We supply robots to plants that machine crankshafts. Today a worker lifts each forged blank from a pallet on a load balancer and swings it to the line. We need a six-axis collaborative robot arm, with a camera-guided head, that does this work.

1. Volume: 2,000 a year, each with its head.
2. Payload 10 kg, the head included. Reach 1300 mm from the base axis to the wrist centre, in the arm's plane.
3. Joint speed at least 100°/s at base and shoulder, 160°/s at the others. Travel at least 300° each way, 150° at the elbow.
4. Repeatability ±0.1 mm.
5. Arm and head together at most 40 kg, so that two people can place them.
6. It works beside people without a fence and stops on contact (ISO/TS 15066).
7. If power fails, every joint holds. A fitter can free a joint without power.
8. Oil mist and splashes: IP54.
9. Stand: four M8 on a 170 mm circle and two 8 mm pins. Foot and connector within 210 mm diameter, the cable's plug apart.
10. Our control box gives 48 V behind a 30 A breaker, an RS-485 bus and a stop line.
11. Tool face to ISO 9409-1-50-4-M6, with 24 V and 0.5 A for other tools.
12. The blank weighs 26 kg. It is taken by its 36.5 mm nose, and its centre of mass lies about 210 mm behind that. The balancer carries its weight through an M12 rod, up to 15° off plumb.
13. The head carries our 3D camera (88 x 72 x 180 mm, 15 W), looking down, and its controller (112 x 46 x 182 mm, 8 W).
14. The maker has machining, sheet metal, welding, electronics and assembly, with suppliers for castings, forgings, mouldings, extrusions, stampings, springs, gears and coatings.

The designer's answer:

**What the stretched arm asks of shoulder and elbow**

The worst static case is the arm stretched out level. The payload gives 98 N x 1.3 m = 127 N m at the shoulder. About 14 kg of arm beyond it, centred near 0.88 m, adds 121 N m, so the shoulder holds about 250 N m. At the elbow, 98 N x 0.69 m and about 8.6 kg at 0.55 m make about 115 N m. With the payload at the balancer's axis, 212 mm further out, each holds 21 N m more, about 271 and 136 in all. Motor stacks of 34 and 21 mm would give 260 and 125, too little for that; 37 and 24 mm give 283 and 143. I rate the two joints at 280 and 140 N m, with peaks of 330 and 150 for speeding up.

At the wrist I count the 10 kg at the balancer's axis, 212 mm from axis 6. Wrist 1 then holds 98 N x 0.34 m = 33 N m, plus about 3 for the joints beyond it. It is rated at 40.

**Three sizes of one joint**

One size for all six joints would save drawings. But a large module weighs about 7 kg and a small one 2. A single large one at the wrist adds 5 kg x 9.81 x 1.2 m = 59 N m at a shoulder with 9 to spare. So there are two large modules, one medium and three small, 150, 116 and 88 mm across, all with one layout.

The arm's lengths are 612 and 572.3 mm, and the wrist adds 115.7, which makes 1300. An aluminium tube of 108 x 3 forms the upper arm, and one of 85 x 2.5 the forearm. Stress is low; stiffness sets the diameter. A 60 mm tube of the same wall would bend about six times as far as the 108 mm one, (105/57)³.

**Gearing without play**

Planetary gears with 3 arcminutes of play would let the wrist move 1.1 mm at full reach. I choose strain wave gears, 101:1, each with a crossed roller bearing that carries the joint. With 75% efficiency the large motor needs 330 / 101 / 0.75 = 4.4 N m at peak, and turns at 2020 rpm for 120°/s. The others turn at 3030 rpm for 180°/s.

A code disc on the large motor shaft has 1728 lines. Through the gear, one line is 0.05 mm at full reach, before the reader divides it. A magnetic ring on the output tells which turn the motor is in.

**A brake that catches, then slips**

A rigid catch on a shaft at 2020 rpm would overload the gear. So a spring lifts a pin between the four lobes of a ring, and the ring slips between friction linings. In the large joint, 2 x 300 N x 0.37 x 24.5 mm = 5.4 N m, or 550 N m at the output: twice the static load. A shim sets it after measuring.

A 12 V solenoid pushes the pin back. At rest a lobe may press on it with about 60 N, whose friction beats the solenoid's 1.5 N, so the motor takes the load first. The price of lobes is free travel: up to 90° / 101 = 0.9° before the catch, or 20 mm at full reach.

**Wires through turning joints**

Slip rings would allow endless turning, which nobody asks for. A harness that twists inside a hollow axle allows 360° each way. The smallest axle has nylon bushes of 8 mm bore. The harness's lugs are 6 mm wide and its data plug 6.4 over the corners, so they pass one behind the other. Two 48 V wires and a data cable run from board to board, tied just before their ends and inside the tubes. Wires are 2.5 mm² to the elbow, and 1.5 mm² behind a 15 A fuse beyond it.

**Connections that close from outside**

Screws from inside can't be reached once a joint is full. Ten screws are therefore preset in one side, through a thin foil. The other side's keyholes pass over their heads and twist home, and an open spanner tightens them through a gap. One screw is 5° out of step, so there is one way to fit. A PTFE ring and a rubber ring cover the gap; an O-ring on the spigot does the sealing.

Ten M6 at 8 N m hold 10 x 6.7 kN x 0.15 x 65.5 mm = 658 N m by friction, above the brake's upper limit of 605. Plain faces would leave only that tenth in hand, here and at the small joints. At the elbow they would hold 281 N m, and its brake may reach 291. With the upper arm upright, the base's brake can twist the elbow's connection too, by up to 605 N m, and open its keyholes; with the forearm upright, it can do the same at both ends of the forearm tube, which would hold 264 and about 120 N m.

So a diamond-coated steel foil, 0.1 mm thick, lies between the faces of every connection. At a friction of 0.4 the large ones hold 658 x 0.4 / 0.15 = 1755 N m, the elbow's two 749, and the forearm tube's 704 and about 320. A connection that has been opened gets a new foil.

**Shapes that follow from the processes**

Housings and elbow bend are gravity die cast in A356. A sand core forms the side port's passage, which runs past the motor to the rear chamber; pressure die casting would not take such a core. The housings' walls are 4.5, 4 and 3.5 mm, and all seats are machined. At 12,000 lids a year, ABS moulding pays, with drafted screw pockets. Flanges, carriers and tube ends are turned. The tubes are extruded, then bored true for 20 mm bonded laps with a dowel each. Flat brake parts and heat plates are laser cut; foam and felt are die cut.

Gears, frameless motors, bearings, lip seals, friction foils, readers, solenoids and connectors are bought.

**A head that hangs the blank from the balancer**

Powered jaws need force to hold the blank's tilting moment, 255 N x 0.212 m = 54 N m, and may drop it without power. A plain eye holds it by that same moment: the nose tilts about 9° in a 38 mm bore and jams. The eye plate leans by 7°, so the blank hangs within 2° of level.

The balancer pulls on a yoke above the blank's centre of mass. The load passes down two pillars 172 mm apart, across the head plate and into the hook below, so the arm steers the blank but doesn't bear its weight. An 8 mm plate alone would sag 1.5 mm under 10 kg at the balancer's axis; a 30 x 50 x 2 box on it is 66 times as stiff as its 36 mm waist.

Camera and controller need 23 W, about 1 A at 24 V. That is more than the tool socket's 0.6 A, so the head has its own socket on the yoke.

**Building and servicing**

Motor and bearings go into each housing first, then brake and code disc while the front is open. Gear, seal and output flange follow from the front, and the electronics from the rear. The arm is built upward from the foot, wired, closed with its lids and given its head. Later, a lid gives access to board, plugs and brake plunger. Dowels put a new board back in place.

**Check against the brief**

- Volume: processes chosen for 2,000 a year. Cost: not costed.
- Payload and reach: met at 1300 mm, where 10 kg asks about 250 N m of the shoulder and 115 of the elbow, rated at 280 and 140. Not yet shown with the load's centre 212 mm further out, at the balancer's axis: about 271 and 136 N m leave only 3% in hand, on estimated masses. The links must be weighed and the motors' lasting torque measured; if it falls short, the stacks must grow. With the load there, the elbow has only 14 N m left up to its peak, and speeds up slowly. The head takes 4.6 kg of the payload. A further 10 kg on top of the head would exceed the rated torques.
- Speed: met for a joint moved alone, 120 and 180°/s by gearing. Shoulder and elbow at rated torque and full speed draw 28.5 A and the wrists 10.5 A, so the control box must share out its 30 A. Combined moves to be tested.
- Travel: met by the bare arm, 360° and 168° at the elbow, as far as the stand leaves the shoulder room. Missed with the head on: with the forearm level and the tool face down, the head's pillars turn 216 and 240 mm from axis 6 and meet the forearm, 116 mm beside it, so the last joint has less than one turn; in some folded poses the hook meets the shoulder. Limits in the controller on the head's travel must keep head and arm apart. Does the buyer need 300° each way with the head on?
- Repeatability: to be tested.
- Mass: met by the budget, 29.5 + 4.6 = 34.1 kg; to be weighed.
- Contact: to be tested. It is inferred from motor current and encoders, without torque sensors, so gear friction blurs it. The base alone moves the wrist at 2.7 m/s at full reach and the blank, 212 mm further out, at 3.2; shoulder and elbow together bring the wrist to 2.7 + 2.2 = 4.9. Beside people the controller must keep wrist and blank under a limit worked out from ISO/TS 15066 with the blank's 26 kg, at the cost of cycle time.
- Power failure: holding is met, with brakes of 550, 265 and 100 N m against static loads of about 271, 136 and 36, after up to 0.9° and some slip; the catch from full speed is to be tested. Freeing a joint by hand is met, but its lid has to come off first. A loaded joint drops once it is free, so the arm must be propped before; the manual has to say how.
- Connections: the foils' friction of 0.4 is to be tested. Even with it, the forearm tube's wrist end holds only about 320 N m and stays short of the 605 that the base's brake can put on it, so a catch from full speed with the blank on must be tested there. Before that, either this end needs stronger screws or a positive lock, or the base's brake, which bears no weight, needs fewer springs, so that it slips below 320 N m.
- IP54: to be tested.
- Stand and foot: met, 190 mm, with the socket's nose 94 mm from the axis.
- Supply, bus and stop line: met, within the current sharing above.
- Tool face and supply: met, 0.6 A.
- Blank and balancer: static strength met in the made pieces. At 15° off plumb the balancer pulls sideways with 255 N x tan 15° = 68 N. That bends the two 12 mm pillars above their clamps by 68 N x 0.28 m / 2 = 9.5 N m each, or 56 MPa, against about 240 for 6061-T6. Their fatigue is to be worked out. The bought overload unit above the hook and the jam on real forged noses are to be tested. A sure hold is missed: if the blank's tail is lifted, the jam lets go and 26 kg can fall. The eye needs a catch that holds without friction, to be worked out on the forging; it takes some of the payload.
- Camera and controller: met, both hang from the top plate. A 24 V, 1 A supply of their own must come with the head, its cable led beside the balancer; neither is drawn yet.

**What the model still lacks**

The model that follows has no catch on the eye yet. Without it the head could drop the blank. Nor does it have the head's 24 V supply and its cable. If the base's brake twists the forearm tube's wrist end open, wrist and head could fall. The catch, the change and test for the forearm tube's wrist end and the controller's limits on speed and on the head's travel hold up its release.

design.py (build123d, millimetres) builds the pieces and their assembly, and ends with product, the parts list, where each made piece names the folder of its shop programs. Its other words: bodies: what moves as one, the first standing still; joins: how the copies of a body hold; joints: a tree, each at 0 in the pose drawn; stops: copies that meet at the end of a range; couples: gears, screws, belts and cables; springs: their two ends; cables: drawn only; order: each copy with the way it comes from, and how far; show: about six seconds of the product at work; stands: false if it is held, hung or bolted down; mounted: what a wall, door or bench holds; carries: the load of its use; yearly: how many are made in a year; spec: the ratings, loads, sizes and flows of such a product; drives: what moves each axis; tools: tool points with their payload. Part 1 of 4:

FILE: design.py
"""Six-axis collaborative arm: 10 kg payload, 1300 mm reach, six joint modules in three sizes."""

import math
from collections import defaultdict
from dataclasses import dataclass
from functools import cache
from itertools import accumulate

from build123d import *


# ---------------------------------------------------------------- links
SHOULDER_HEIGHT = 127.3
UPPER_ARM = 612
FOREARM = 572.3
WRIST_OFFSET = 163.9  # axis 5 beside axis 1
TOOL_LENGTH = 92.2  # axis 5 to the tool face
LEAN = 13  # the upper arm leans back from upright
RISE = 6  # the forearm rises from level
PAYLOAD = 10  # kg
TRAVEL = 360  # each way from the controller's zero
ELBOW_FOLD = 168  # the controller allows 360 here too; the range ends a degree before wrist 1 meets the shoulder
RATIO = 101  # 202 teeth in the turning ring, 200 on the fixed flexspline
GEAR_YIELD = 0.75

# ---------------------------------------------------------------- fits and standard parts
SLIP = 0.04  # off the diameter of a pilot or a slip seat
PILOT = 0.01  # the same where a seat (H6) centres the wave generator in its gear
BOND, TUBE_BOND = 0.1, 0.2  # play on the diameter of a bonded seat: in a joint, in a tube
TIGHT = 0.01  # on the diameter of a bearing journal (k5) or a dowel (m6)
LEAD_IN = 0.5
BREAK = 0.3
PITCH = {2.5: 0.45, 3: 0.5, 4: 0.7, 5: 0.8, 6: 1, 8: 1.25}
CLEARANCE = {2.5: 2.9, 3: 3.4, 4: 4.5, 5: 5.5, 6: 6.6, 8: 9}
CAP_HEAD = {2.5: (4.5, 2), 3: (5.5, 2.5), 4: (7, 3), 5: (8.5, 4), 6: (10, 5), 8: (13, 6)}  # ISO 4762: head, key
HEX_HEAD = {3: (5.5, 2, 6.4, 0.5), 4: (7, 2.8, 8.2, 0.8), 6: (10, 4, 11.6, 1.6)}  # flats, height, washer, its thickness

# ---------------------------------------------------------------- connections between modules and tubes
SEAM_SCREWS = 10
SEAM_PHASE = 18  # first screw from the alignment screw
SEAM_ODD = 5  # the last screw is out of step, so that a connection goes together in one position only
SEAM_ANGLES = [SEAM_PHASE + k * 360 / SEAM_SCREWS - SEAM_ODD * (k == SEAM_SCREWS - 1) for k in range(SEAM_SCREWS)]
SPIGOT, SPIGOT_PLAY = 6.5, 0.1
CORD, CORD_GROOVE_W, CORD_GROOVE_DEPTH = 1, 1.4, 0.7  # an O-ring on each spigot, between keyholes and notch: squeezed 25%, its groove filled to 75%
MOUTH, MOUTH_ANGLE = 0.6, 30  # the bore's lead-in for it
ALIGN_DEPTH = 4.5  # alignment screw under the mating face
ALIGN_SUNK = 0.3  # it sinks under the surface only when it has found its notch
NOTCH_W, NOTCH_ROOT = 3.1, 2.8
KEYHOLE_PLAY = 0.4
FLAT_RING_T, FLAT_RING_GRIP = 1.2, 0.3  # the rubber is stretched over the slide ring
SLIDE_RING_T = 1
BAND_GAP = 0.9  # the slide ring shows beside the flat ring
FOIL_T = 0.1  # a diamond-coated foil lies between the faces; the keyholed plate is thinner by as much


@dataclass(frozen=True)
class Seam:
    """A keyhole connection. z = 0 is the mating face, +z the keyholed side, +x the alignment screw."""

    name: str
    radius: float
    band: float
    plate: float
    screw: int
    screw_length: int
    bolt_r: float
    pilot_r: float
    dish_r: float
    twist: float
    align_length: int

    plate_r = property(lambda s: s.radius - FLAT_RING_T - SLIDE_RING_T)
    spigot_r = property(lambda s: s.pilot_r - SPIGOT_PLAY / 2)
    mouth_r = property(lambda s: s.pilot_r + MOUTH * tan(MOUTH_ANGLE))
    keyhole_d = property(lambda s: HEX_HEAD[s.screw][2] + KEYHOLE_PLAY)
    engaged = property(lambda s: s.screw_length - s.plate - HEX_HEAD[s.screw][3])
    screws = property(lambda s: [Rot(0, 0, angle) * Pos(s.bolt_r, 0) for angle in SEAM_ANGLES])
    eyes = property(lambda s: [Rot(0, 0, s.twist) * spot for spot in s.screws])


LARGE_SEAM = Seam("Large", radius=75, band=13.5, plate=5.5, screw=6, screw_length=16, bolt_r=65.5, pilot_r=59, dish_r=56, twist=10, align_length=20)
MEDIUM_SEAM = Seam("Medium", radius=58, band=11, plate=4.5, screw=4, screw_length=12, bolt_r=50, pilot_r=45, dish_r=42.5, twist=12, align_length=16)
FOREARM_SEAM = Seam("Forearm", radius=55, band=11, plate=4.5, screw=4, screw_length=12, bolt_r=47, pilot_r=42, dish_r=39.5, twist=12, align_length=16)
SMALL_SEAM = Seam("Small", radius=44, band=9, plate=3.5, screw=3, screw_length=10, bolt_r=37.2, pilot_r=33.5, dish_r=32, twist=15, align_length=12)

# ---------------------------------------------------------------- what all joint modules share
BEARING_W, BEARING_H, BEARING_RING, BALL_D = 7, 6, 1.9, 3.2  # 68 series: width, height of the section and of each ring
TOOTH_START = 2.5  # flexspline and wave generator behind the gear's output face
GEAR_SCREWS, FLANGE_SCREWS = 12, 16
CLIP_PLAY = 0.1  # on the width of a DIN 471 groove
RETAINER_T, RETAINER_W, RETAINER_GROOVE = 0.8, 2.2, 0.55  # spiral retaining rings, which hold the front bearing in the hub and on the shaft
BEARING_LIP, BEARING_LIP_T = 1.8, 2  # the shoulder behind that bearing
SHAFT_SEAL_W, SEAL_RELIEF, SEAL_LEAD_IN, CAM_SHOULDER = 5, 0.1, 1.5, 0.6  # the seal runs on a land that the bearing passes without touching
AXLE_WALL, AXLE_GAP, AXLE_STOP = 1.5, 0.5, 1.5  # the flange alone carries the axle, which touches the motor shaft nowhere
CHAFE_T, CHAFE_L, CHAFE_LIP = 0.5, 12, 0.9  # a nylon bush in each mouth keeps the wires off the metal
FELT_T, FELT_GAP, FELT_LAND, FELT_RELIEF = 1.5, 1.35, 1, 0.4  # keeps the gear's grease from creeping up between motor shaft and axle
HUB_LENGTH = 17  # the bulkhead's hub, which reaches into the flexspline
CARRIER_T, CARRIER_HUB, CARRIER_PILOT, CARRIER_SCREW = 6, 4.5, 2, 12
BEARING_SPRING_GAP = 2
BRAKE_SEAT, FRICTION_T, FRICTION_W, BRAKE_RING_T, SHAFT_FLAT = 6.5, 1.5, 10, 2, 1
LINING_T, LINING_W, GLUE_LINE = 0.5, 4, 0.05
SHIM_T, SHIM_W = 0.5, 4  # sets the slip torque: chosen from 0.1 to 0.9 in steps of 0.05
BRAKE_LOBES, LOBE_W, LOBE_PLAY, LOBE_CORNER = 4, 5, 0.6, 1
SLEEVE_GAP = 1.1  # the least room between the lobes' tips and the sleeve round the motor's leads
PRELOAD_STRIP, WAVE_W, SPRING_SQUEEZE = 0.5, 3.3, 0.2  # wave springs: their strip, and how far they are drawn into what they press
BRAKE_SPRING_H, BRAKE_SPRING_FREE = 1.2, 2.3
SHAFT_END, DISC_TIGHT = 19.4, 0.03  # the code disc's hub, bored H6, is pressed onto the shaft's end
LOWER_POST, HEAT_PLATE_T, BOARD_T = 12, 2.5, 1.6
PAD_T, PAD_GAP, PAD_REACH = 1, 0.8, 21  # the gap pad lies under the bridges only, and is squeezed by a fifth; no transistor is further from a screw
LOWER_STUD, UPPER_STUD, LOWER_TAP, UPPER_TAP = 5, 10, 7, 11  # threads of the standoffs
DECK_DOWEL, DECK_DOWEL_HOLE, DECK_DOWEL_ANGLES = (3, 24), 3.05, (100, 322)  # from the carrier through heat plate and board
DECK_DOWEL_SLOT = (4.2, 3.2)  # the heat plate takes the second dowel in a slot that points at the first
SPACER_D, SPACER_SHANK_D, SPACER_TIGHT, BOARD_SCREW = 6, 4.2, 0.06, 6  # collared spacers, pressed into the heat plate, set that gap
READER, READER_T, READER_GAP = (4, 3.4), 1, 0.6
LINE_PITCH = 0.08  # what the optical reader is made for: each disc has as many lines as its track takes
RING_W, RING_T, RING_SHOULDER, RING_SCREW, RING_SCREW_ANGLE = 6.5, 6, 0.5, 6, 180  # the output's code ring
RING_SPOT_D, RING_HOLE_D, CONE_TIP_D = 2.5, 1.5, 0.75  # its screw's cone point seats in a countersunk hole of the axle
PIN_D, PIN_PLAY, PIN_END, PIN_COLLAR_D, PIN_COLLAR, PIN_TRAVEL = 5, 0.1, 6, 10, 2, 2.5
PIN_EDGE, NOSE_GAP = 0.1, 1.5  # the collar's catching edge is only just broken; the lobes pass so far under the solenoid's nose
PIN_TOP = PIN_COLLAR + NOSE_GAP + PIN_END
SOLENOID_D, SOLENOID_H, SOLENOID_NOSE_D, SOLENOID_PITCH, SOLENOID_PILOT, SOLENOID_GUIDE_D = 19, 13, 10, 1, 2, 5.2
SOLENOID_NOSE = LOWER_POST + HEAT_PLATE_T - PIN_COLLAR - PIN_TRAVEL - NOSE_GAP
ARMATURE_D, ARMATURE_Z, ARMATURE_H = 9, 4, 7.5
PLUNGER_D, PLUNGER_THREAD, PLUNGER_PLAY = 3.8, 4, 0.2
LOCK_NUT_T, PANEL_PLAY = 3, 0.4
PIN_SPRING_D, PIN_SPRING_WIRE, PIN_SPRING_COILS, PIN_SPRING_FITTED, PIN_SPRING_FREE = 5, 0.35, 4, 7, 8.5  # 0.6 to 1.5 N: light where a hot solenoid begins its stroke
E_CLIP_D, E_CLIP_T = 3.2, 0.6
PIN_CLIP_Z = SOLENOID_H + PIN_SPRING_FITTED  # above the heat plate
SOLENOID_ANGLE, BRAKE_PLUG_ANGLE, THERMISTOR_ANGLE, MOTOR_ANGLE, OPTICAL_ANGLE, MAGNETIC_ANGLE = 120, 162, 198, 240, 160, 100
DATA_D, THIN_LEAD_D = 2.4, 0.8  # the cable with the twisted bus pair and the stop line; leads of brake and thermistor
TERMINAL_D, TERMINAL_H, TERMINAL_TAP, TERMINAL_PEG_D, TERMINAL_PITCH = 6, 10, 7, 3, 7.5  # brass M3 pillars, soldered into the board
LUG_D, LUG_L, LUG_T, LUG_BARREL_D, LUG_BARREL = 6, 11, 0.8, 3.6, 5  # DIN 46234 3-2.5
LUG_Z = TERMINAL_H + LUG_BARREL_D / 2  # the wire over the board
STRAP_W, STRAP_T, STRAP_EYE = 2.5, 1, 9  # the harness's ties; their screw stands so far beside the wires
DOCK_LUGS = (((4.5, -2.5), -26), ((10, 0.8), -4))  # mouth and heading of the red and the black lug, from the tie: red is too short for black's pillar
DOCK_DATA_TURN, DATA_BEND, PHASE_SPLAY = 30, 8, 10
MOUNT, MOUNT_BRIDGE, MOUNT_INSET = (13, 13, 1.5), (4, 7, 4.2), 50  # self-adhesive tie mounts in the tubes


@dataclass(frozen=True)
class Plug:
    """A keyed, locking wire-to-board connector, to its series' sizes. The row of pins lies along y."""

    name: str
    series: str
    ways: int
    pitch: float
    amps: int
    header: tuple
    mated: float
    hole: float
    latch: float = 0  # how far it stands out; without one the plug snaps in by its ribs


DATA_PLUG = Plug("Data", "Molex PicoBlade", ways=3, pitch=1.25, amps=1, header=(3.2, 5.5, 4.2), mated=5.7, hole=0.5)
THERMISTOR_PLUG = Plug("Thermistor", "JST ZH", ways=2, pitch=1.5, amps=1, header=(3.5, 4.5, 4.5), mated=5.6, hole=0.7)
BRAKE_PLUG = Plug("Brake", "JST PH", ways=2, pitch=2, amps=2, header=(4.5, 5.9, 6), mated=8, hole=0.8)
MOTOR_PLUG = Plug("Small motor", "Molex Nano-Fit", ways=3, pitch=2.5, amps=8, header=(3.5, 8.4, 9.8), mated=15.6, hole=1.2, latch=2.9)
SOCKET_WALL = 0.4


@dataclass(frozen=True)
class Bus:
    """A gauge of the 48 V harness: red and black wire and the data cable, bunched. Its two lugs (6 wide) and its data plug (6.4 over the corners)
    are staggered, and pass the narrowest axle's bushes (8) one behind the other."""

    name: str
    wire_d: float
    amps: int
    bend: float

    lay_r = property(lambda b: (max(b.wire_d, DATA_D) + 0.1) / math.sqrt(3))  # from the bunch's middle to each wire's
    bunch_r = property(lambda b: b.lay_r + max(b.wire_d, DATA_D) / 2)
    level = property(lambda b: LUG_Z + b.lay_r / 2)  # the bunch in its tie, over the board


ARM_BUS = Bus("Large bus", wire_d=2.8, amps=30, bend=11)
WRIST_BUS = Bus("Small bus", wire_d=2.2, amps=15, bend=9)


@dataclass(frozen=True)
class Dock:
    """Where a harness ends on a board: its tie takes pull and twist, and behind it the wires fan out to two pillars and a socket.
    The two ends of a harness are of opposite hand."""

    bus: Bus
    place: Location  # on the board under the tie, +x toward the lugs
    hand: int

    post = property(lambda d: d.place * Pos(0, -d.hand * STRAP_EYE))
    tie = property(lambda d: d.post * Location((0, 0, TERMINAL_H), 90 * d.hand))
    terminals = property(lambda d: [d.place * Location((x, d.hand * y), d.hand * turn) * Pos(LUG_L, 0) for (x, y), turn in DOCK_LUGS])
    data_turn = property(lambda d: d.place * Location((0, d.hand * (d.bus.lay_r * cos(30) + DATA_BEND)), d.hand * DOCK_DATA_TURN) * Pos(0, -d.hand * DATA_BEND))
    socket = property(lambda d: d.data_turn * Pos(DATA_BEND, 0))


# ---------------------------------------------------------------- lids
LID_TAPER, LIP_H, LIP_OUT, LIP_DRAFT = 10, 3, 1, 0.1
LID_POCKET_D, LID_FLOOR = 6.6, 2
LID_GAP = 0.8
LID_SEAL_T, LID_REBATE, REBATE_IN = 3, 1.2, 0.3  # the foam is squeezed by a third
NECK_BLEND, FLANK_BLEND = 2, 0.3  # the side port's blend: radius under the lid, and share of the housing's radius at the flanks


def tan(angle):
    return math.tan(math.radians(angle))


def cos(angle):
    return math.cos(math.radians(angle))


def polar(r, angle, z=0):
    return Vector(r * cos(angle), r * cos(angle - 90), z)


@dataclass(frozen=True)
class Module:
    """A joint module. z = 0 is its output face, +z the lid, +x the side port."""

    seam: Seam
    port_z: float
    port_x: float
    crotch: float
    rim: float  # the lid's seat above the port's axis
    slope: float
    lid_h: float
    lid_tilt: float
    lid_edge: float
    lid_crown: float
    post_r: float
    post_angles: tuple
    lid_wall: float
    lid_screw: int
    wall: float
    seal_w: float
    web: float
    gear_size: int
    pitch_r: float
    ring_r: float
    ring_w: float
    race_r: float
    roller: float
    race_w: float
    hat_t: float
    gear_r: float
    cam_w: float
    gear_screw: int
    gear_bolt_r: float
    gear_screw_length: int
    flange_bolt_r: float
    flange_screw_length: int
    bulkhead: float
    stator_r: float
    air_r: float
    stack: float
    end_turn: float
    journal_r: float
    key: tuple  # width, length, depth in the shaft
    clip_t: float
    clip_w: float
    clip_groove: float
    waves: int
    preload: int  # N on the motor's bearings
    brake_springs: int  # nested
    brake_load: int  # N, of each
    brake_strip: float
    axle_r: float
    axle_seat: float
    pole_pairs: int  # of the code ring's master track; its second track has one less
    pole_w: float
    carrier_angles: tuple
    pin_r: float
    deck_r: float
    port_bus: Bus
    axle_bus: Bus
    port_run: tuple  # heading of the harness from its riser to its dock, and that dock's hand
    axle_run: float
    pad_span: tuple  # the sector in which the bridges lie
    pad_screws: tuple  # radius and angle of each
    lead_pitch: float
    lead_d: float
    amps: int
    rated: int
    peak: int
    speed: int

    name = property(lambda m: m.seam.name)
    radius = property(lambda m: m.seam.radius)
    chamber_r = property(lambda m: m.radius - m.wall)
    seal_r = property(lambda m: m.gear_r + 0.5)
    gear_z = property(lambda m: m.seam.band + m.seal_w + 1)
    gear_length = property(lambda m: m.ring_w + m.race_w + m.hat_t)
    gear_back = property(lambda m: m.gear_z + m.gear_length)
    gear_grip = property(lambda m: m.race_w + m.hat_t - 0.5)
    gear_pilot_r = property(lambda m: m.pitch_r + 0.5)
    gear_holes = property(lambda m: PolarLocations(m.gear_bolt_r, GEAR_SCREWS, 180 / GEAR_SCREWS))
    flange_holes = property(lambda m: PolarLocations(m.flange_bolt_r, FLANGE_SCREWS, 180 / FLANGE_SCREWS))
    motor_z = property(lambda m: m.gear_back + m.bulkhead)
    stack_z = property(lambda m: m.motor_z + 1 + m.end_turn)
    carrier_z = property(lambda m: m.stack_z + m.stack + m.end_turn + 1)
    carrier_bolt_r = property(lambda m: (m.stator_r + m.chamber_r) / 2 - 0.25)
    bearing_r = property(lambda m: m.journal_r + BEARING_H)
    bearing_z = property(lambda m: m.motor_z - BEARING_LIP_T - BEARING_W)
    retainer_z = property(lambda m: m.bearing_z - RETAINER_T - CLIP_PLAY)  # where the grooves begin
    lip_r = property(lambda m: m.bearing_r - BEARING_LIP)
    hub_z = property(lambda m: m.motor_z - HUB_LENGTH)
    shaft_seal_r = property(lambda m: m.bearing_r + 1.5)
    shaft_seal_z = property(lambda m: m.hub_z + LEAD_IN + SHAFT_SEAL_W)
    seal_land_r = property(lambda m: m.journal_r - SEAL_RELIEF / 2)
    ball_circle_r = property(lambda m: m.journal_r + BEARING_H / 2)
    hub_r = property(lambda m: m.bearing_r + 4)
    seat_r = property(lambda m: m.journal_r - 1)  # wave generator, brake ring and encoder disc
    recess_z = property(lambda m: m.gear_z - 0.4 * m.web)  # in the output flange, for the motor shaft's nose
    nose_z = property(lambda m: m.recess_z + FELT_GAP)
    felt_bore_r = property(lambda m: m.axle_r - 0.25)
    felt_r = property(lambda m: m.seat_r + 2)
    rotor_seat_r = property(lambda m: m.journal_r + 1.75)
    cam_z = property(lambda m: m.gear_z + TOOTH_START)
    shaft_end = property(lambda m: m.carrier_z + SHAFT_END)
    brake_z = property(lambda m: m.carrier_z + BRAKE_SEAT + FRICTION_T + GLUE_LINE + LINING_T)
    brake_spring_z = property(lambda m: m.brake_z + BRAKE_RING_T + LINING_T + GLUE_LINE + FRICTION_T)
    shim_z = property(lambda m: m.brake_spring_z + BRAKE_SPRING_H + (m.brake_springs - 1) * m.brake_strip)
    brake_clip_z = property(lambda m: m.shim_z + SHIM_T)
    dowels = property(lambda m: [polar(m.post_r, angle) for angle in DECK_DOWEL_ANGLES])
    plate_z = property(lambda m: m.carrier_z + CARRIER_T + LOWER_POST)
    window_r = property(lambda m: m.journal_r + 7.5)  # in the heat plate, round the code disc
    posts = property(lambda m: [polar(m.post_r, angle) for angle in m.post_angles])
    board_screws = property(lambda m: [polar(*spot) for spot in m.pad_screws])
    board_z = property(lambda m: m.plate_z + HEAT_PLATE_T + PAD_GAP)
    board_top = property(lambda m: m.board_z + BOARD_T)
    axle_z = property(lambda m: m.recess_z - m.axle_seat)
    axle_bore_r = property(lambda m: m.axle_r - AXLE_WALL)
    boss_z = property(lambda m: m.axle_z - AXLE_STOP)
    code_ring_z = property(lambda m: m.board_top + READER_T + READER_GAP)
    ring_bore_r = property(lambda m: m.axle_r - RING_SHOULDER)
    ring_seat_r = property(lambda m: m.ring_bore_r - SLIP / 2)
    axle_length = property(lambda m: round(m.code_ring_z + RING_T - m.axle_z, 1))
    optical_r = property(lambda m: m.journal_r + 4.5)
    lines = property(lambda m: round(2 * math.pi * m.optical_r / LINE_PITCH))
    magnetic_r = property(lambda m: m.pole_pairs * m.pole_w / math.pi)
    chord_x = property(lambda m: m.stator_r + 2)  # carrier, plate and board are cut back to here for the wires
    riser_x = property(lambda m: (m.chord_x + m.chamber_r) / 2)
    port_dock = property(lambda m: Dock(m.port_bus, Location((m.riser_x, 0), m.port_run[0]) * Pos(m.port_bus.bend, 0), m.port_run[1]))
    axle_dock = property(lambda m: Dock(m.axle_bus, Rot(0, 0, m.axle_run) * Pos(m.axle_r + RING_W + 2, 0), -1))
    lobe_r = property(lambda m: m.pin_r - PIN_D / 2 - LOBE_PLAY)
    lead_r = property(lambda m: max(m.stator_r - 4.5 - m.lead_pitch / 2, m.lobe_r + SLEEVE_GAP + m.lead_slot[1] / 2))
    lead_bend = property(lambda m: 3.25 * m.lead_d)
    plugged = property(lambda m: m.amps <= MOTOR_PLUG.amps)  # the larger motors' leads end in lugs
    motor_socket = property(lambda m: Rot(0, 0, MOTOR_ANGLE) * Pos(m.lead_r - 2 * m.lead_bend, 0))
    phase_terminals = property(lambda m: [] if m.plugged else [Rot(0, 0, MOTOR_ANGLE) * Location((m.lead_r - m.lead_bend - LUG_L, k * TERMINAL_PITCH), 180 - k * PHASE_SPLAY) for k in (-1, 0, 1)])
    rim_plug_r = property(lambda m: m.deck_r - 9)
    rim_sockets = property(lambda m: [(plug, Rot(0, 0, angle) * Pos(m.rim_plug_r, 0)) for plug, angle in ((BRAKE_PLUG, BRAKE_PLUG_ANGLE), (THERMISTOR_PLUG, THERMISTOR_ANGLE))])
    lead_slot = property(lambda m: (4 * m.lead_pitch + 1, max(m.lead_pitch + 2.5, 7)))  # the motor's plug or lugs pass through
    lid_z = property(lambda m: m.port_z + m.rim + LID_GAP / cos(m.slope))

    def post_length(self, angle):
        """The standoff between board and lid, in whole millimetres."""
        floor = self.lid_z + self.lid_h - self.lid_crown - 3.5 + polar(self.post_r, angle).X * tan(self.lid_tilt)
        return round(floor - LID_FLOOR - self.board_top)


LARGE = Module(
    LARGE_SEAM, port_z=94, port_x=82, crotch=5, rim=57, slope=18,
    lid_h=31, lid_tilt=5, lid_edge=11, lid_crown=3, post_r=63, post_angles=(30, 90, 150, 210, 270, 330), lid_wall=3, lid_screw=8,
    wall=4.5, seal_w=6, web=7,
    gear_size=32, pitch_r=40.5, ring_r=55, ring_w=15, race_r=54, roller=5, race_w=24, hat_t=3, gear_r=70, cam_w=13,
    gear_screw=5, gear_bolt_r=65, gear_screw_length=35, flange_bolt_r=50, flange_screw_length=16,
    bulkhead=6, stator_r=60, air_r=38, stack=37, end_turn=5.5, journal_r=17.5, key=(4, 10, 2.5), axle_r=11, axle_seat=15, pole_pairs=32, pole_w=1.5,
    clip_t=1.5, clip_w=3.7, clip_groove=0.85, waves=4, preload=130, brake_springs=3, brake_load=100, brake_strip=0.4,
    carrier_angles=(60, 135, 225, 300), pin_r=44, deck_r=68.5, port_bus=ARM_BUS, axle_bus=ARM_BUS, port_run=(190, 1), axle_run=35,
    pad_span=(193, 287), pad_screws=((31, 193), (53, 218), (53, 262), (31, 287)), lead_pitch=5.08, lead_d=2.8,
    amps=30, rated=280, peak=330, speed=120)
MEDIUM = Module(
    MEDIUM_SEAM, port_z=71, port_x=66, crotch=1.5, rim=42, slope=21,
    lid_h=28, lid_tilt=6, lid_edge=9, lid_crown=2.5, post_r=47.5, post_angles=(45, 135, 225, 315), lid_wall=2.6, lid_screw=12,
    wall=4, seal_w=5, web=6,
    gear_size=25, pitch_r=32, ring_r=42.5, ring_w=12, race_r=41, roller=3.6, race_w=19, hat_t=3, gear_r=53, cam_w=11,
    gear_screw=4, gear_bolt_r=48.5, gear_screw_length=30, flange_bolt_r=38, flange_screw_length=12,
    bulkhead=5, stator_r=44, air_r=27, stack=24, end_turn=4, journal_r=12.5, key=(3, 8, 1.8), axle_r=8, axle_seat=11, pole_pairs=32, pole_w=1.28,
    clip_t=1.2, clip_w=3, clip_groove=0.5, waves=3, preload=100, brake_springs=4, brake_load=45, brake_strip=0.3,
    carrier_angles=(70, 155, 205, 290), pin_r=34, deck_r=51.5, port_bus=ARM_BUS, axle_bus=WRIST_BUS, port_run=(192, -1), axle_run=35,
    pad_span=(188, 308), pad_screws=((31, 188), (41, 264), (30, 308)), lead_pitch=4.2, lead_d=2.2,
    amps=20, rated=140, peak=150, speed=180)
SMALL = Module(
    SMALL_SEAM, port_z=61.7, port_x=54, crotch=6, rim=34, slope=17,
    lid_h=21, lid_tilt=4, lid_edge=7, lid_crown=2, post_r=35.5, post_angles=(60, 180, 300), lid_wall=2.4, lid_screw=8,
    wall=3.5, seal_w=4, web=5,
    gear_size=20, pitch_r=25.5, ring_r=32.5, ring_w=8.5, race_r=31.5, roller=2.6, race_w=15, hat_t=2.5, gear_r=40, cam_w=8,
    gear_screw=3, gear_bolt_r=36.5, gear_screw_length=25, flange_bolt_r=29, flange_screw_length=12,
    bulkhead=5, stator_r=32.5, air_r=20, stack=14, end_turn=4, journal_r=10, key=(2, 6, 1.2), axle_r=6, axle_seat=8, pole_pairs=16, pole_w=2,
    clip_t=1.2, clip_w=2.4, clip_groove=0.5, waves=3, preload=90, brake_springs=2, brake_load=40, brake_strip=0.25,
    carrier_angles=(80, 150, 210, 280), pin_r=26, deck_r=39.5, port_bus=WRIST_BUS, axle_bus=WRIST_BUS, port_run=(218, 1), axle_run=36,
    pad_span=(190, 297), pad_screws=((35, 232),), lead_pitch=3, lead_d=1.4,
    amps=8, rated=40, peak=56, speed=180)

# ---------------------------------------------------------------- foot, tubes, elbow bend, tool bracket
FOOT_R, FOOT_T, FOOT_BOLT_R, FOOT_HOLE_D = 95, 13, 85, 8.5
FOOT_PIN_D, FOOT_PIN_DEPTH, FOOT_RELIEF_R, FOOT_RELIEF, FOOT_FLOOR = 8, 8, 70, 1, 6
BASE_H = SHOULDER_HEIGHT - LARGE.port_z
BASE_SOCKET_D, BASE_SOCKET_Z, BASE_SOCKET_SEAT, BASE_SOCKET_LENGTH, BASE_POCKET, BASE_POCKET_R = 20, 18, 73, 10, 28, 4.5
M23_FLANGE, M23_FLANGE_T, M23_HOLE_SPAN, M23_NOSE, M23_SCREW, M23_SCREW_LENGTH = 26, 3, 19.8, (23, 18), 2.5, 8  # square-flanged M23 power connector
EARTH_AT, EARTH_LUG, EARTH_LUG_T, EARTH_BARREL_D = (-14, -28), (16, 8), 1, 5
FOOT_DOCK = Dock(ARM_BUS, Location((-20, 0, FOOT_FLOOR + LOWER_POST - TERMINAL_H), 180), 1)  # only its tie, on a standoff
UPPER_TUBE_R, UPPER_TUBE_WALL = 54, 3
FOREARM_TUBE_R, FOREARM_TUBE_WALL = 42.5, 2.5
TUBE_LAP, TUBE_SKIM, SLEEVE_WALL = 20, 0.6, 2.5  # the tubes' ends are bored true
DOWEL, DOWEL_DEPTH = (4, 8), 4.5  # clocks each tube end, and locates the pieces of the head
DOWEL_SEAT, DOWEL_FLOAT = 4.05, 1  # a pair of pressed-in dowels slips into a hole and a slot, which takes their distance's error each way


@dataclass(frozen=True)
class TubeEnd:
    seam: Seam
    tube_r: float
    tube_wall: float
    collar: float
    flare: float
    neck: float
    blend: float
    dowel_angle: float

    length = property(lambda e: e.seam.band + e.collar + e.flare + e.neck)
    seat_r = property(lambda e: e.tube_r - e.tube_wall + TUBE_SKIM)

    def dowel(self, z):
        """Where a dowel ends flush with the tube; +z points outward."""
        return Plane(polar(self.tube_r, self.dowel_angle, z), x_dir=(0, 0, 1), z_dir=polar(1, self.dowel_angle))


SHOULDER_FLARE = TubeEnd(LARGE_SEAM, UPPER_TUBE_R, UPPER_TUBE_WALL, collar=3, flare=21, neck=9, blend=18, dowel_angle=180)
ELBOW_COLLAR = TubeEnd(MEDIUM_SEAM, UPPER_TUBE_R, UPPER_TUBE_WALL, collar=2, flare=5, neck=3, blend=6, dowel_angle=180)
FOREARM_FLARE = TubeEnd(FOREARM_SEAM, FOREARM_TUBE_R, FOREARM_TUBE_WALL, collar=2, flare=18, neck=11, blend=32, dowel_angle=90)
WRIST_COLLAR = TubeEnd(SMALL_SEAM, FOREARM_TUBE_R, FOREARM_TUBE_WALL, collar=2, flare=3, neck=3, blend=6, dowel_angle=0)

BEND_DROP = LARGE.port_x + LARGE.port_z + SMALL.port_x + SMALL.port_z - WRIST_OFFSET - MEDIUM.port_z
BEND_REACH = 64
BEND_WALL, BEND_RING = 4, 12
BEND_PORT = Plane((-BEND_REACH, 0, -BEND_DROP), x_dir=(0, 1, 0), z_dir=(-1, 0, 0))
UPPER_TUBE = UPPER_ARM - LARGE.port_x - MEDIUM.port_x - SHOULDER_FLARE.length - ELBOW_COLLAR.length
FOREARM_TUBE = FOREARM - BEND_REACH - SMALL.port_x - FOREARM_FLARE.length - WRIST_COLLAR.length

TOOL_H = TOOL_LENGTH - SMALL.port_z
TOOL_SPIGOT_R, TOOL_SPIGOT, TOOL_RECESS_R, TOOL_RECESS = 31.5, 6.5, 15.75, 6.2  # ISO 9409-1-50-4-M6
TOOL_BOLT_R, TOOL_PIN_D, TOOL_PIN_DEPTH, TOOL_THREAD = 25, 6, 6.2, 7
TOOL_POCKET, TOOL_RELIEF_R, TOOL_RELIEF = 18, 21, 1
TOOL_BOARD_R, TOOL_BOARD_BOLT_R, TOOL_BOARD_SCREW, BOARD_SPACER = 30, 25.5, 8, 1
TOOL_BOARD_BOLTS = [Pos(polar(TOOL_BOARD_BOLT_R, angle)) for angle in (-90, 0, 90)]
TOOL_SOCKET_D, TOOL_SOCKET_PITCH, TOOL_SOCKET_Z, TOOL_SOCKET_SEAT, TOOL_SOCKET_LENGTH = 8, 1, -12.5, 43, 10  # M8, eight pins
SOCKET_FLANGE, SOCKET_NOSE, CAP_D, CAP_H = 2, 5, 10.5, 10.5
IO_PLUG_X, IO_PLUG = -14, (6, 12, 5)
TOOL_LOOP = Rot(0, 0, 70)  # the harness makes half a turn over the board, its slack for wiring it
TOOL_DOCK = Dock(WRIST_BUS, TOOL_LOOP * Location((WRIST_BUS.bend, -2 * WRIST_BUS.bend), 180), 1)

ON_FLOOR = (Align.CENTER, Align.CENTER, Align.MIN)
HANGING = (Align.CENTER, Align.CENTER, Align.MAX)

# ---------------------------------------------------------------- camera head with hook; z = 0 is the tool face, +z the wrist
HEAD_TURN = 19  # about axis 6
SPACER_H, HEAD_PLATE_T, TOP_PLATE_T, YOKE_T = 20, 8, 5, 6
SPACER_POCKET_R, SPACER_POCKET = (30.5, 41), 16
HEAD_FLOOR = -SPACER_H - HEAD_PLATE_T
LIFT_AXIS, BEAM_ANGLE = (126, -170), 45
BRACE_ANGLE = math.degrees(math.atan2(LIFT_AXIS[1], LIFT_AXIS[0]))
WINGS, WAIST_W, WAIST_TAPER = (224, 50), 36, (45, 115)  # the head plate under beam and brace


@dataclass(frozen=True)
class Girder:
    """A box section that is screwed to the head plate through its floor; the driver passes through its roof."""

    ends: tuple
    width: float
    height: float
    wall: float
    bolts: tuple
    side_screws: tuple = ()

    side_holes = property(lambda g: [Plane.XZ.offset(g.width / 2).location * Pos(spot) for spot in g.side_screws])


HUB_BOLT_SPAN, BEAM_BOLT_SPAN, ACCESS_D, GIRDER_SCREW = 26, 96, 11, 10
BEAM = Girder((-60, 60), width=40, height=30, wall=3, bolts=tuple(side * span / 2 for span in (BEAM_BOLT_SPAN, HUB_BOLT_SPAN) for side in (-1, 1)),
              side_screws=((-44, -7), (-44, 7)))
BRACE = Girder((45, 188), width=30, height=50, wall=2, bolts=(55, 75, 158, 178))
PILLAR_SPAN, PILLAR_D, PILLAR_H = 172, 12, 236
CLAMP_W, CLAMP_H, CLAMP_BACK, CLAMP_CAP, CLAMP_GAP, CLAMP_BOLTS, CLAMP_SCREW = 32, 34, 18, 8, 1, (20, 17), 16
CLAMP_FOOT_BOLT = 12  # behind the pillar
TOP_Z = PILLAR_H - SPACER_H
ROD_D, ROD_H, ROD_STUD, ROD_THREAD, NUT_FLATS, NUT_T = 10, 82, 18, 40, 13, 6.8  # the yoke's pillars, with M8 nuts to level it
ROD_FLATS, ROD_FLAT_L, ROD_FLAT_Z, ROD_WASHER = 8, 10, 9, (3.2, 6, 1.6)  # for a spanner; ISO 7089 M6
RELIEF_L, RELIEF_R, RELIEF_DEPTH = 3, 0.75, 0.65  # the rounded relief of each thread; its depth in pitches
YOKE_Z, YOKE_L, YOKE_W, YOKE_END_W, YOKE_EYE_D = 56, 200, 56, 26, 13
LIFT_PLATE, LIFT_BOLT_SPAN, LIFT_SCREW = (84, 28, 8), 66, 16  # the bright plate on the yoke, where the balancer's rod stands
TOP_CORNERS = ((50, -249, -10), (258, -249, -12), (331, -124, -12), (179, -94, -10), (152, -185, -20), (72, -188, -10))
TOP_WINDOWS = (((178, -217), 42), ((211, -142), 50), ((252, -200), 30))
GUARDS, GUARD_D, GUARD_H = ((248, -235), (308, -135)), 16, 140
CAMERA, CAMERA_AT, CAMERA_ANGLE, CAMERA_DROP = (88, 72, 180), (234, -177), 32, 32  # it hangs clear of beam and hub
CAMERA_WINDOWS = (((22, -14), 30), ((-16, -14), 20))  # lens and pattern projector
CAMERA_VENT, CAMERA_VENT_AT, CAMERA_ELBOW, CAMERA_ELBOW_AT = (40, 7), (18, -133), (20, 16, 24), (-30, -24)
CONTROLLER, CONTROLLER_AT, CONTROLLER_ANGLE, CONTROLLER_DROP = (112, 46, 182), (111.5, -213.5), -22, 4  # it swings clear of wrist 2's lid
CONTROLLER_CAP_D, CONTROLLER_CAP_SPAN, CONTROLLER_CAP_DROP = 24, 80, 37
GLANDS_AT, GLAND_DROP, GLAND_D, GLAND_PITCH, GLAND_THREAD, GLAND_H, LINK_D = (-5, 14, 33), 158, 12, 1.5, 8, 22, 5
LINK_TIE_AT, LINK_SLOPE = (18, 28, 40), 60  # the three links are tied side by side, so far from the middle gland
PANEL, PANEL_AT = (40, 9), (6, -172)
COVER_SEAM, SEAM_W, COVER_SCREW = 8, 0.8, 6
CASE_BOLT_SPAN, CASE_THREAD, HEAD_THREAD = 50, 13, 12
HUB_NECK_R, HUB_NECK, HUB_R, HUB_FLANGE = 21, 18, 46, 8
COMPLIANCE_H, COMPLIANCE_BOLT_R, COMPLIANCE_THREAD = 24, 38, 10
CLEVIS, CLEVIS_FLANGE, CLEVIS_BODY_W, CLEVIS_CORNER, CLEVIS_BOLT_PITCH = (68, 50, 32), 5, 33, 8, (14, 42)
CLEVIS_SLOT, CLEVIS_PLAY, CLEVIS_MOUTH, CLEVIS_DOWEL_SPAN, HOOK_BOLT_SPAN = 24, 1, 1, 50, 38
CLEVIS_Z = HEAD_FLOOR - HUB_NECK - HUB_FLANGE - COMPLIANCE_H
HOOK_T, HOOK_W, HOOK_REACH, HOOK_DROP, HOOK_END, HOOK_SLOPE, HOOK_ANGLE = 12, 34, 226, 186, 38, 42, -19
EYE_T, EYE_W, EYE_NECK, EYE_D, EYE_DROP, EYE_LEAN = 10, 60, 30, 38, 112, 7
EYE_MOUTH, EYE_SCREW, COUNTERSINK_D = 3, 20, 13.44
TIE_W, TIE_T, TIE_TAIL, TIES_AT, SENSOR_LEAD_D = 4.8, 1.2, 20, (215, 160, 105, 50), 4
COUPLING_D, COUPLING_L, COUPLING_AT = 10, 32, 132.5  # in the sensor's lead
HEAD_SOCKET_X, HEAD_SOCKET_D, HEAD_SOCKET_PITCH, HEAD_SOCKET_LENGTH, HEAD_SOCKET_BACK = -64, 16, 1.5, 11, 5  # it goes in from below, with the loom on it
M12_NOSE = (12, 12)  # IEC 61076-2: diameter and length
LOOM_D, LOOM_BESIDE, LOOM_ANGLE, LOOM_TIES_AT, LOOM_BANDS_AT = 12, 16, -15, (75, 140, 205), (60, 145)  # tied to the near pillar
LOOM_LOW, LOOM_SLOT_W = 56, 12.5  # where it turns; it is laid into the top plate through a slot
WRAP_T, WRAP_W, WRAP_PITCH = 0.8, 12, 15  # the spiral wrap round it
WRAP_R = LOOM_D / 2 + WRAP_T
SENSOR, SENSOR_AT, SENSOR_BOLT_SPAN, SENSOR_SCREW = (12, 30, 6), (0, -76), 18, 12  # its end face stands 1.5 over the jammed nose


# ================================================================ sketches and features that pieces share
def outline(*corners, plane=Plane.XZ):
    """A polygon, by default a half section for a revolve. A third number breaks that corner: a chamfer, or if negative a radius."""
    with BuildSketch(plane) as sketch:
        Polygon(*[corner[:2] for corner in corners], align=None)
        for u, v, size in (corner for corner in corners if len(corner) == 3):
            vertex = sketch.vertices().sort_by_distance((u, v, 0))[0]
            if size > 0:
                chamfer(vertex, size)
            else:
                fillet(vertex, -size)
    return sketch.sketch


def thread_depths(d, engaged):
    """How deep tap and drill go for a screw that enters so far."""
    return round(engaged + 1.5 * PITCH[d] + 0.1, 1), round(engaged + 3 * PITCH[d] + 0.2, 1)


@cache
def tapped_hole(d, engaged):
    """A blind tapped hole from z = 0 downward."""
    tap, drill = thread_depths(d, engaged)
    core = (d - PITCH[d]) / 2
    with BuildPart() as hole:
        revolve(outline((0, 0), (0, -drill - core * tan(20)), (core, -drill), (core, -tap), (d / 2, -tap), (d / 2, 0)))
    return hole.part


@cache
def seam_holes(s):
    """The tapped side of a connection: ten screw holes and the alignment screw's."""
    with BuildPart() as holes:
        with Locations(*s.screws):
            add(tapped_hole(s.screw, s.engaged))
        with BuildSketch(Plane.YZ.offset(s.pilot_r - 1)):
            with Locations((0, -ALIGN_DEPTH)):
                Circle(1.5)
        extrude(amount=s.radius - s.pilot_r + 1.5)
    return holes.part


@cache
def keyholes(s):
    """The other side: ten keyholes, and the notch that the alignment screw enters."""
    with BuildPart() as holes:
        with BuildSketch():
            for angle in SEAM_ANGLES:
                SlotArc(Edge.make_circle(s.bolt_r, Plane.XY, angle, angle + s.twist), CLEARANCE[s.screw])
            with Locations(*s.eyes):
                Circle(s.keyhole_d / 2)
        extrude(amount=s.plate, dir=(0, 0, 1))
        with Locations((s.pilot_r, 0, -NOTCH_ROOT)):
            Box(8, NOTCH_W, SPIGOT, align=HANGING)
    return holes.part


def keyhole_plate(s):
    """Corners of a half section, from the spigot's bore round the keyholed plate to the neck."""
    floor_r, far = s.spigot_r - CORD_GROOVE_DEPTH, -MOUTH - CORD_GROOVE_W
    groove = [(s.spigot_r, far), (floor_r, far), (floor_r, -MOUTH), (s.spigot_r, -MOUTH)]
    return [(s.dish_r, -SPIGOT, BREAK), (s.spigot_r, -SPIGOT, LEAD_IN), *groove, (s.spigot_r, FOIL_T), (s.plate_r, FOIL_T, BREAK), (s.plate_r, s.plate), (s.pilot_r, s.plate)]


def tee(r, below, above, out, crotch):
    """Two barrels of one diameter at right angles, with a blend that widens from the crotch to a small flat on each flank."""
    flank, arc = r * FLANK_BLEND, (1, math.sqrt(0.5), 1)

    def half_barrel(plane, length):
        return Face.extrude(Edge.make_circle(r, plane, -90, 90), plane.z_dir * length)

    def trimmed(plane, length, radius):
        blend_edge = Plane(plane.z_dir * flank, z_dir=plane.z_dir - plane.x_dir * ((r + radius - flank) / r))
        return half_barrel(plane, length).split(blend_edge, Keep.ALL).sort_by(lambda face: face.center(CenterOf.MASS).dot(plane.z_dir))[-1]

    faces = [half_barrel(Plane((0, 0, -below), (-1, 0, 0), (0, 0, 1)), below + above)]
    for way, radius, length in ((-1, crotch, below), (1, NECK_BLEND, above)):
        faces.append(trimmed(Plane((0, 0, 0), (1, 0, 0), (0, 0, way)), length, radius))
        faces.append(trimmed(Plane((0, 0, 0), (0, 0, way), (1, 0, 0)), out, radius))
        for y in (-r, r):
            rows = [[(w, v, way * (w + f)), (w, v, way * w), (w + f, v, way * w)] for w, v, f in ((r, 0, radius), (r, y, radius), (0, y, flank))]
            faces.append(Face.make_bezier_surface(rows, [[a * b for b in arc] for a in arc]))
    for y in (-r, r):
        sides = [Edge.make_tangent_arc((flank, y, 0), (-1, 0, 0), (0, y, z)) for z in (-flank, flank)]
        faces.append(Face(Wire([Edge.make_line((0, y, -flank), (0, y, flank)), *sides])))
    for end in (Plane.XY.offset(-below), Plane.XY.offset(above), Plane((out, 0, 0), (0, 0, 1), (1, 0, 0))):
        faces.append(Face(Wire([Edge.make_circle(r, end, -90, 90), Edge.make_circle(r, end, 90, 270)])))
    return Solid(Shell(faces))


def rim_plane(m, z=0):
    return Plane((0, 0, z), x_dir=(1, 0, tan(m.slope)), z_dir=(-tan(m.slope), 0, 1))


def port_plane(m):
    return Plane((m.port_x, 0, m.port_z), x_dir=(0, 0, 1), z_dir=(1, 0, 0))


def port_pocket(m, stock=0):
    """The side port's bore, which passes outside the gear's and the stator's wall into the rear chamber."""
    s, step = m.seam, m.gear_back + 15
    floor = m.port_x - 0.62 * m.radius
    with BuildPart() as pocket:
        with Locations(port_plane(m).location):
            Cylinder(s.pilot_r - 1.5, floor, align=HANGING)
            if not stock:
                Cylinder(s.pilot_r, SPIGOT + 1, align=HANGING)
                Cone(s.pilot_r, s.mouth_r, MOUTH, align=HANGING)
        gear_wall, motor_wall = m.gear_r + 3.5, m.stator_r + m.wall
        revolve(outline((0, 0), (gear_wall, 0), (gear_wall, step - 8, -3), (motor_wall, step, -3), (motor_wall, m.carrier_z + stock + 1), (0, m.carrier_z + stock + 1)), mode=Mode.SUBTRACT)
    return pocket.part


def bulkhead_front(m):
    """Corners of the bulkhead as cast, from the gear's shoulder in to the hub."""
    return [(m.race_r - 1, m.gear_back + 1), (m.hub_r, m.gear_back + 1, -2), (m.hub_r, m.hub_z, -1.5)]


def hub_seats(m):
    """Corners of the seats for shaft seal and front bearing. They open toward the gear, and are bored with its seat."""
    return [(m.shaft_seal_r + LEAD_IN, m.hub_z), (m.shaft_seal_r, m.hub_z + 2 * LEAD_IN), (m.shaft_seal_r, m.shaft_seal_z), (m.bearing_r + BREAK, m.shaft_seal_z),
            (m.bearing_r, m.shaft_seal_z + BREAK), (m.bearing_r, m.bearing_z + BEARING_W), (m.lip_r, m.bearing_z + BEARING_W)]


def board_parts(docks, m=None):
    """What is soldered through a board: the places of the pillars, and each socket with its place."""
    pillars, sockets = [spot for dock in docks for spot in (*dock.terminals, dock.post)], [(DATA_PLUG, dock.socket) for dock in docks]
    if m:
        pillars += m.phase_terminals
        sockets += m.rim_sockets + [(MOTOR_PLUG, m.motor_socket)] * m.plugged
    return pillars, sockets


def pin_holes(pillars, sockets):
    with BuildSketch() as holes:
        with Locations(*pillars):
            Circle(TERMINAL_PEG_D / 2)
        for plug, place in sockets:
            with Locations(place), GridLocations(0, plug.pitch, 1, plug.ways):
                Circle(plug.hole / 2)
    return holes.sketch


def deck(m, centre_r, solenoid_d, post_d=3.2):
    """The outline that heat plate and board share."""
    with BuildSketch() as sketch:
        Circle(m.deck_r)
        split(bisect_by=Plane.YZ.offset(m.chord_x), keep=Keep.BOTTOM)
        Circle(centre_r, mode=Mode.SUBTRACT)
        with Locations(*m.posts, *m.board_screws):
            Circle(post_d / 2, mode=Mode.SUBTRACT)
        with Locations(*m.dowels):
            Circle(DECK_DOWEL_HOLE / 2, mode=Mode.SUBTRACT)
        with Locations(polar(m.pin_r, SOLENOID_ANGLE)):
            Circle(solenoid_d / 2, mode=Mode.SUBTRACT)
        with Locations(polar(m.lead_r, MOTOR_ANGLE)):
            SlotOverall(*m.lead_slot, rotation=MOTOR_ANGLE + 90, mode=Mode.SUBTRACT)
    return sketch.sketch


# ================================================================ joint modules: made pieces
@cache
def make_housing(m):
    s, front, top = m.seam, m.seam.band, m.port_z + m.radius + 10
    with BuildPart() as housing:
        with Locations((0, 0, m.port_z)):
            add(tee(m.radius, m.port_z - front, top - m.port_z, m.port_x, m.crotch))
        split(bisect_by=rim_plane(m, m.port_z + m.rim), keep=Keep.BOTTOM)
        # seats for output seal, gear, shaft seal, front bearing, stator and carrier
        revolve(outline(
            (0, front), (m.seal_r + LEAD_IN, front), (m.seal_r, front + LEAD_IN), (m.seal_r, m.gear_z - 0.5), (m.gear_r, m.gear_z - 0.5),
            (m.gear_r, m.gear_back), (m.race_r, m.gear_back), *bulkhead_front(m), *hub_seats(m), (m.lip_r, m.motor_z),
            (m.stator_r - 1.5, m.motor_z, -1.5), (m.stator_r - 1.5, m.stack_z), (m.stator_r, m.stack_z), (m.stator_r, m.carrier_z, LEAD_IN),
            (m.chamber_r, m.carrier_z), (m.chamber_r, top), (0, top)), mode=Mode.SUBTRACT)
        with Locations((0, 0, m.retainer_z)):
            Cylinder(m.bearing_r + RETAINER_GROOVE, RETAINER_T + CLIP_PLAY, align=ON_FLOOR, mode=Mode.SUBTRACT)
        add(port_pocket(m), mode=Mode.SUBTRACT)
        with Locations(port_plane(m).location):
            add(seam_holes(s), mode=Mode.SUBTRACT)
        with Locations(Location((0, 0, m.gear_back), (180, 0, 0))), m.gear_holes:
            add(tapped_hole(m.gear_screw, m.gear_screw_length - m.gear_grip), mode=Mode.SUBTRACT)
        with Locations(*[polar(m.carrier_bolt_r, angle, m.carrier_z) for angle in m.carrier_angles]):
            add(tapped_hole(3, CARRIER_SCREW - CARRIER_T), mode=Mode.SUBTRACT)
    return housing.part

def lid_form(m, wall=0):
    """The lid as a solid with its screw pockets; with wall, the room inside it."""
    centre = m.radius * tan(LID_TAPER) * tan(m.slope - m.lid_tilt)
    section = Plane((centre, 0, 0), x_dir=(1, 0, tan(m.lid_tilt)), z_dir=(0, -1, 0))
    r, top, skirt = m.radius - wall, m.lid_h - wall, -0.4 * m.radius
    shoulder = (r - (top - m.lid_crown) * tan(LID_TAPER), top - m.lid_crown)
    with BuildPart() as form:
        with BuildSketch(section) as half:
            with BuildLine():
                Polyline((0, top), (0, skirt), (r - skirt * tan(LID_TAPER), skirt), shoulder)
                TangentArc((0, top), shoulder, tangent=(1, 0))
            make_face()
            fillet(half.vertices().sort_by(Axis.Y)[-2], m.lid_edge - wall)
        revolve(axis=Axis(section.origin, section.y_dir))
        if wall:
            with BuildSketch(rim_plane(m, LID_REBATE / cos(m.slope))):
                Ellipse((m.radius - REBATE_IN) / cos(m.slope), m.radius - REBATE_IN)
            extrude(amount=LIP_H, dir=(0, 0, -1))
        else:
            split(bisect_by=rim_plane(m))
            with BuildSketch(rim_plane(m)):
                Ellipse((m.radius + LIP_OUT) / cos(m.slope), m.radius + LIP_OUT)
            with BuildSketch(rim_plane(m, LIP_H)):
                Ellipse((m.radius + LIP_OUT - LIP_DRAFT) / cos(m.slope), m.radius + LIP_OUT - LIP_DRAFT)
            loft(ruled=True)
        for angle in m.post_angles:
            floor = m.board_top + m.post_length(angle) - m.lid_z + (0 if wall else LID_FLOOR)
            with BuildSketch(Plane.XY.offset(floor)):
                with Locations(polar(m.post_r + 8, angle)):
                    SlotCenterToCenter(16, LID_POCKET_D + 1.6 * wall, rotation=angle)
            extrude(amount=15, taper=-2, mode=Mode.SUBTRACT)
    return form.part


@cache
def make_lid(m):
    with BuildPart() as lid:
        add(lid_form(m))
        add(lid_form(m, m.lid_wall), mode=Mode.SUBTRACT)
        with Locations(*[polar(m.post_r, angle, m.board_top + m.post_length(angle) - m.lid_z - 1) for angle in m.post_angles]):
            Cylinder(CLEARANCE[3] / 2, LID_FLOOR + 2, align=ON_FLOOR, mode=Mode.SUBTRACT)
    return lid.part


@cache
def make_lid_seal(m):
    with BuildPart() as seal:
        with BuildSketch():
            Ellipse((m.radius - 2 * REBATE_IN) / cos(m.slope), m.radius - 2 * REBATE_IN)
            Ellipse((m.chamber_r - REBATE_IN) / cos(m.slope), m.chamber_r - REBATE_IN, mode=Mode.SUBTRACT)
        extrude(amount=LID_SEAL_T)
    return seal.part


@cache
def make_output_flange(m):
    s, floor, pilot_r = m.seam, m.gear_z - m.web, m.gear_pilot_r - SLIP / 2
    bore_r, boss_r = m.axle_bore_r, m.axle_r + 3
    with BuildPart() as flange:
        revolve(outline(
            (bore_r, m.boss_z, BREAK), (boss_r, m.boss_z), (boss_r, floor), (s.dish_r, floor), *keyhole_plate(s),
            (s.pilot_r, m.gear_z, LEAD_IN), (pilot_r, m.gear_z), (pilot_r, m.gear_z + 2, LEAD_IN), (pilot_r - 2, m.gear_z + 2),
            (pilot_r - 2, m.recess_z), (m.axle_r, m.recess_z, LEAD_IN), (m.axle_r, m.axle_z), (bore_r, m.axle_z)))
        add(keyholes(s), mode=Mode.SUBTRACT)
        with Locations((0, 0, floor)), m.flange_holes:
            Cylinder(CLEARANCE[m.gear_screw] / 2, m.web, align=ON_FLOOR, mode=Mode.SUBTRACT)
    return flange.part


@cache
def make_hollow_axle(m):
    """Bonded into the flange on a fixture that centres its free end on the flange's pilot, within 0.02. The code ring stands on its shoulder."""
    outer_r, shoulder = m.axle_r - SLIP / 2, m.axle_length - RING_T
    with BuildPart() as axle:
        revolve(outline((m.axle_bore_r, 0), (outer_r, 0, BREAK), (outer_r, shoulder), (m.ring_seat_r, shoulder), (m.ring_seat_r, m.axle_length, BREAK), (m.axle_bore_r, m.axle_length, BREAK)))
        with Locations(Location((m.ring_seat_r, 0, shoulder + RING_T / 2), (0, 90, 0))):
            CounterSinkHole(RING_HOLE_D / 2, RING_SPOT_D / 2, 2 * AXLE_WALL, counter_sink_angle=90)
    return axle.part


def make_felt_ring(m):
    return make_ring(m.felt_bore_r, m.felt_r, FELT_T)


def key_plane(m):
    """The floor of the motor shaft's keyway."""
    return Plane((m.seat_r - m.key[2], 0, m.gear_z + TOOTH_START + m.cam_w / 2), x_dir=(0, 0, 1), z_dir=(1, 0, 0))


@cache
def make_motor_shaft(m):
    bore_r, journal_r, cam_r, seat_r = m.axle_r + AXLE_GAP, m.journal_r + TIGHT / 2, m.seat_r - PILOT / 2, m.seat_r - SLIP / 2
    rotor_r, collar_r = m.rotor_seat_r - BOND / 2, m.journal_r + 3.5
    front, cam_back, shoulder, rear = m.nose_z + FELT_RELIEF, m.cam_z + m.cam_w, m.bearing_z + BEARING_W, m.carrier_z

    def groove(r, z):
        floor_r, end = m.seat_r - m.clip_groove, z + m.clip_t + CLIP_PLAY
        return [(r, z), (floor_r, z), (floor_r, end), (r, end)]

    with BuildPart() as shaft:
        revolve(outline(
            (bore_r, m.nose_z), (bore_r + FELT_LAND, m.nose_z), (bore_r + FELT_LAND + FELT_RELIEF, front), (cam_r, front, BREAK), *groove(cam_r, m.cam_z - m.clip_t),
            (cam_r, cam_back), (m.seat_r + CAM_SHOULDER, cam_back), (m.seal_land_r, cam_back + SEAL_LEAD_IN), (m.seal_land_r, m.retainer_z),
            (m.journal_r - RETAINER_GROOVE, m.retainer_z), (m.journal_r - RETAINER_GROOVE, m.bearing_z), (journal_r, m.bearing_z),
            (journal_r, shoulder), (rotor_r, shoulder), (rotor_r, m.stack_z - 2), (collar_r, m.stack_z - 2), (collar_r, m.stack_z),
            (rotor_r, m.stack_z), (rotor_r, rear - CARRIER_HUB, BREAK), (journal_r, rear - CARRIER_HUB), (journal_r, rear + BRAKE_SEAT, BREAK),
            (seat_r, rear + BRAKE_SEAT), *groove(seat_r, m.brake_clip_z - CLIP_PLAY), (seat_r, m.shaft_end, BREAK),
            (bore_r, m.shaft_end, BREAK)))
        with BuildSketch(key_plane(m)):
            SlotOverall(m.key[1], m.key[0])
        extrude(amount=m.key[0], mode=Mode.SUBTRACT)
        with Locations((m.seat_r, 0, rear + BRAKE_SEAT)):  # the flat that drives the friction washers
            Box(2 * SHAFT_FLAT, 2 * m.seat_r, SHAFT_END, align=ON_FLOOR, mode=Mode.SUBTRACT)
    return shaft.part


@cache
def make_rear_carrier(m):
    pilot_r, hub_r, lip_r = m.stator_r - PILOT / 2, m.bearing_r + 3, m.bearing_r - 3.5
    floor = BEARING_W - CARRIER_HUB + BEARING_SPRING_GAP
    with BuildPart() as carrier:
        revolve(outline(
            (m.bearing_r, -CARRIER_HUB, LEAD_IN), (hub_r, -CARRIER_HUB, BREAK), (hub_r, 0), (pilot_r - 2, 0), (pilot_r - 2, -CARRIER_PILOT),
            (pilot_r, -CARRIER_PILOT, LEAD_IN), (pilot_r, 0), (m.deck_r, 0, BREAK), (m.deck_r, CARRIER_T, BREAK), (lip_r, CARRIER_T),
            (lip_r, floor), (m.bearing_r, floor)))
        split(bisect_by=Plane.YZ.offset(m.chord_x), keep=Keep.BOTTOM)
        with Locations(*[polar(m.carrier_bolt_r, angle) for angle in m.carrier_angles]):
            Hole(CLEARANCE[3] / 2)
        with Locations(*m.posts):
            Hole(1.5)
        with Locations(polar(m.pin_r, SOLENOID_ANGLE)):
            Hole(PIN_D / 2)
        with Locations(*m.dowels):
            Hole(DECK_DOWEL[0] / 2)
        with BuildSketch():
            with Locations(polar(m.lead_r, MOTOR_ANGLE)):
                SlotOverall(*m.lead_slot, rotation=MOTOR_ANGLE + 90)
        extrude(amount=CARRIER_T, both=True, mode=Mode.SUBTRACT)
    return carrier.part


@cache
def make_brake_ring(m):
    root_r, tip_r = m.seat_r + FRICTION_W + 0.5, m.lobe_r
    with BuildPart() as ring:
        with BuildSketch() as star:
            Circle(root_r)
            with PolarLocations(tip_r / 2, BRAKE_LOBES, SOLENOID_ANGLE + 180 / BRAKE_LOBES):
                Rectangle(tip_r, LOBE_W)
            fillet(star.vertices().filter_by(lambda v: abs(v.Y) > 0.1), LOBE_CORNER)
            Circle(m.seat_r + 0.1, mode=Mode.SUBTRACT)
        extrude(amount=BRAKE_RING_T)
    return ring.part


@cache
def make_brake_pin():
    """Its collar catches the ring's lobes; one end slides in the carrier, the other in the solenoid's nose, on whose floor it stops."""
    r, top = (PIN_D - PIN_PLAY) / 2, PIN_TOP
    with BuildPart() as pin:
        revolve(outline((0, -PIN_END), (r, -PIN_END, BREAK), (r, 0), (PIN_COLLAR_D / 2, 0, BREAK), (PIN_COLLAR_D / 2, PIN_COLLAR, PIN_EDGE), (r, PIN_COLLAR), (r, top, BREAK), (0, top)))
        with Locations((0, 0, top)):
            add(tapped_hole(3, PLUNGER_THREAD), mode=Mode.SUBTRACT)
    return pin.part
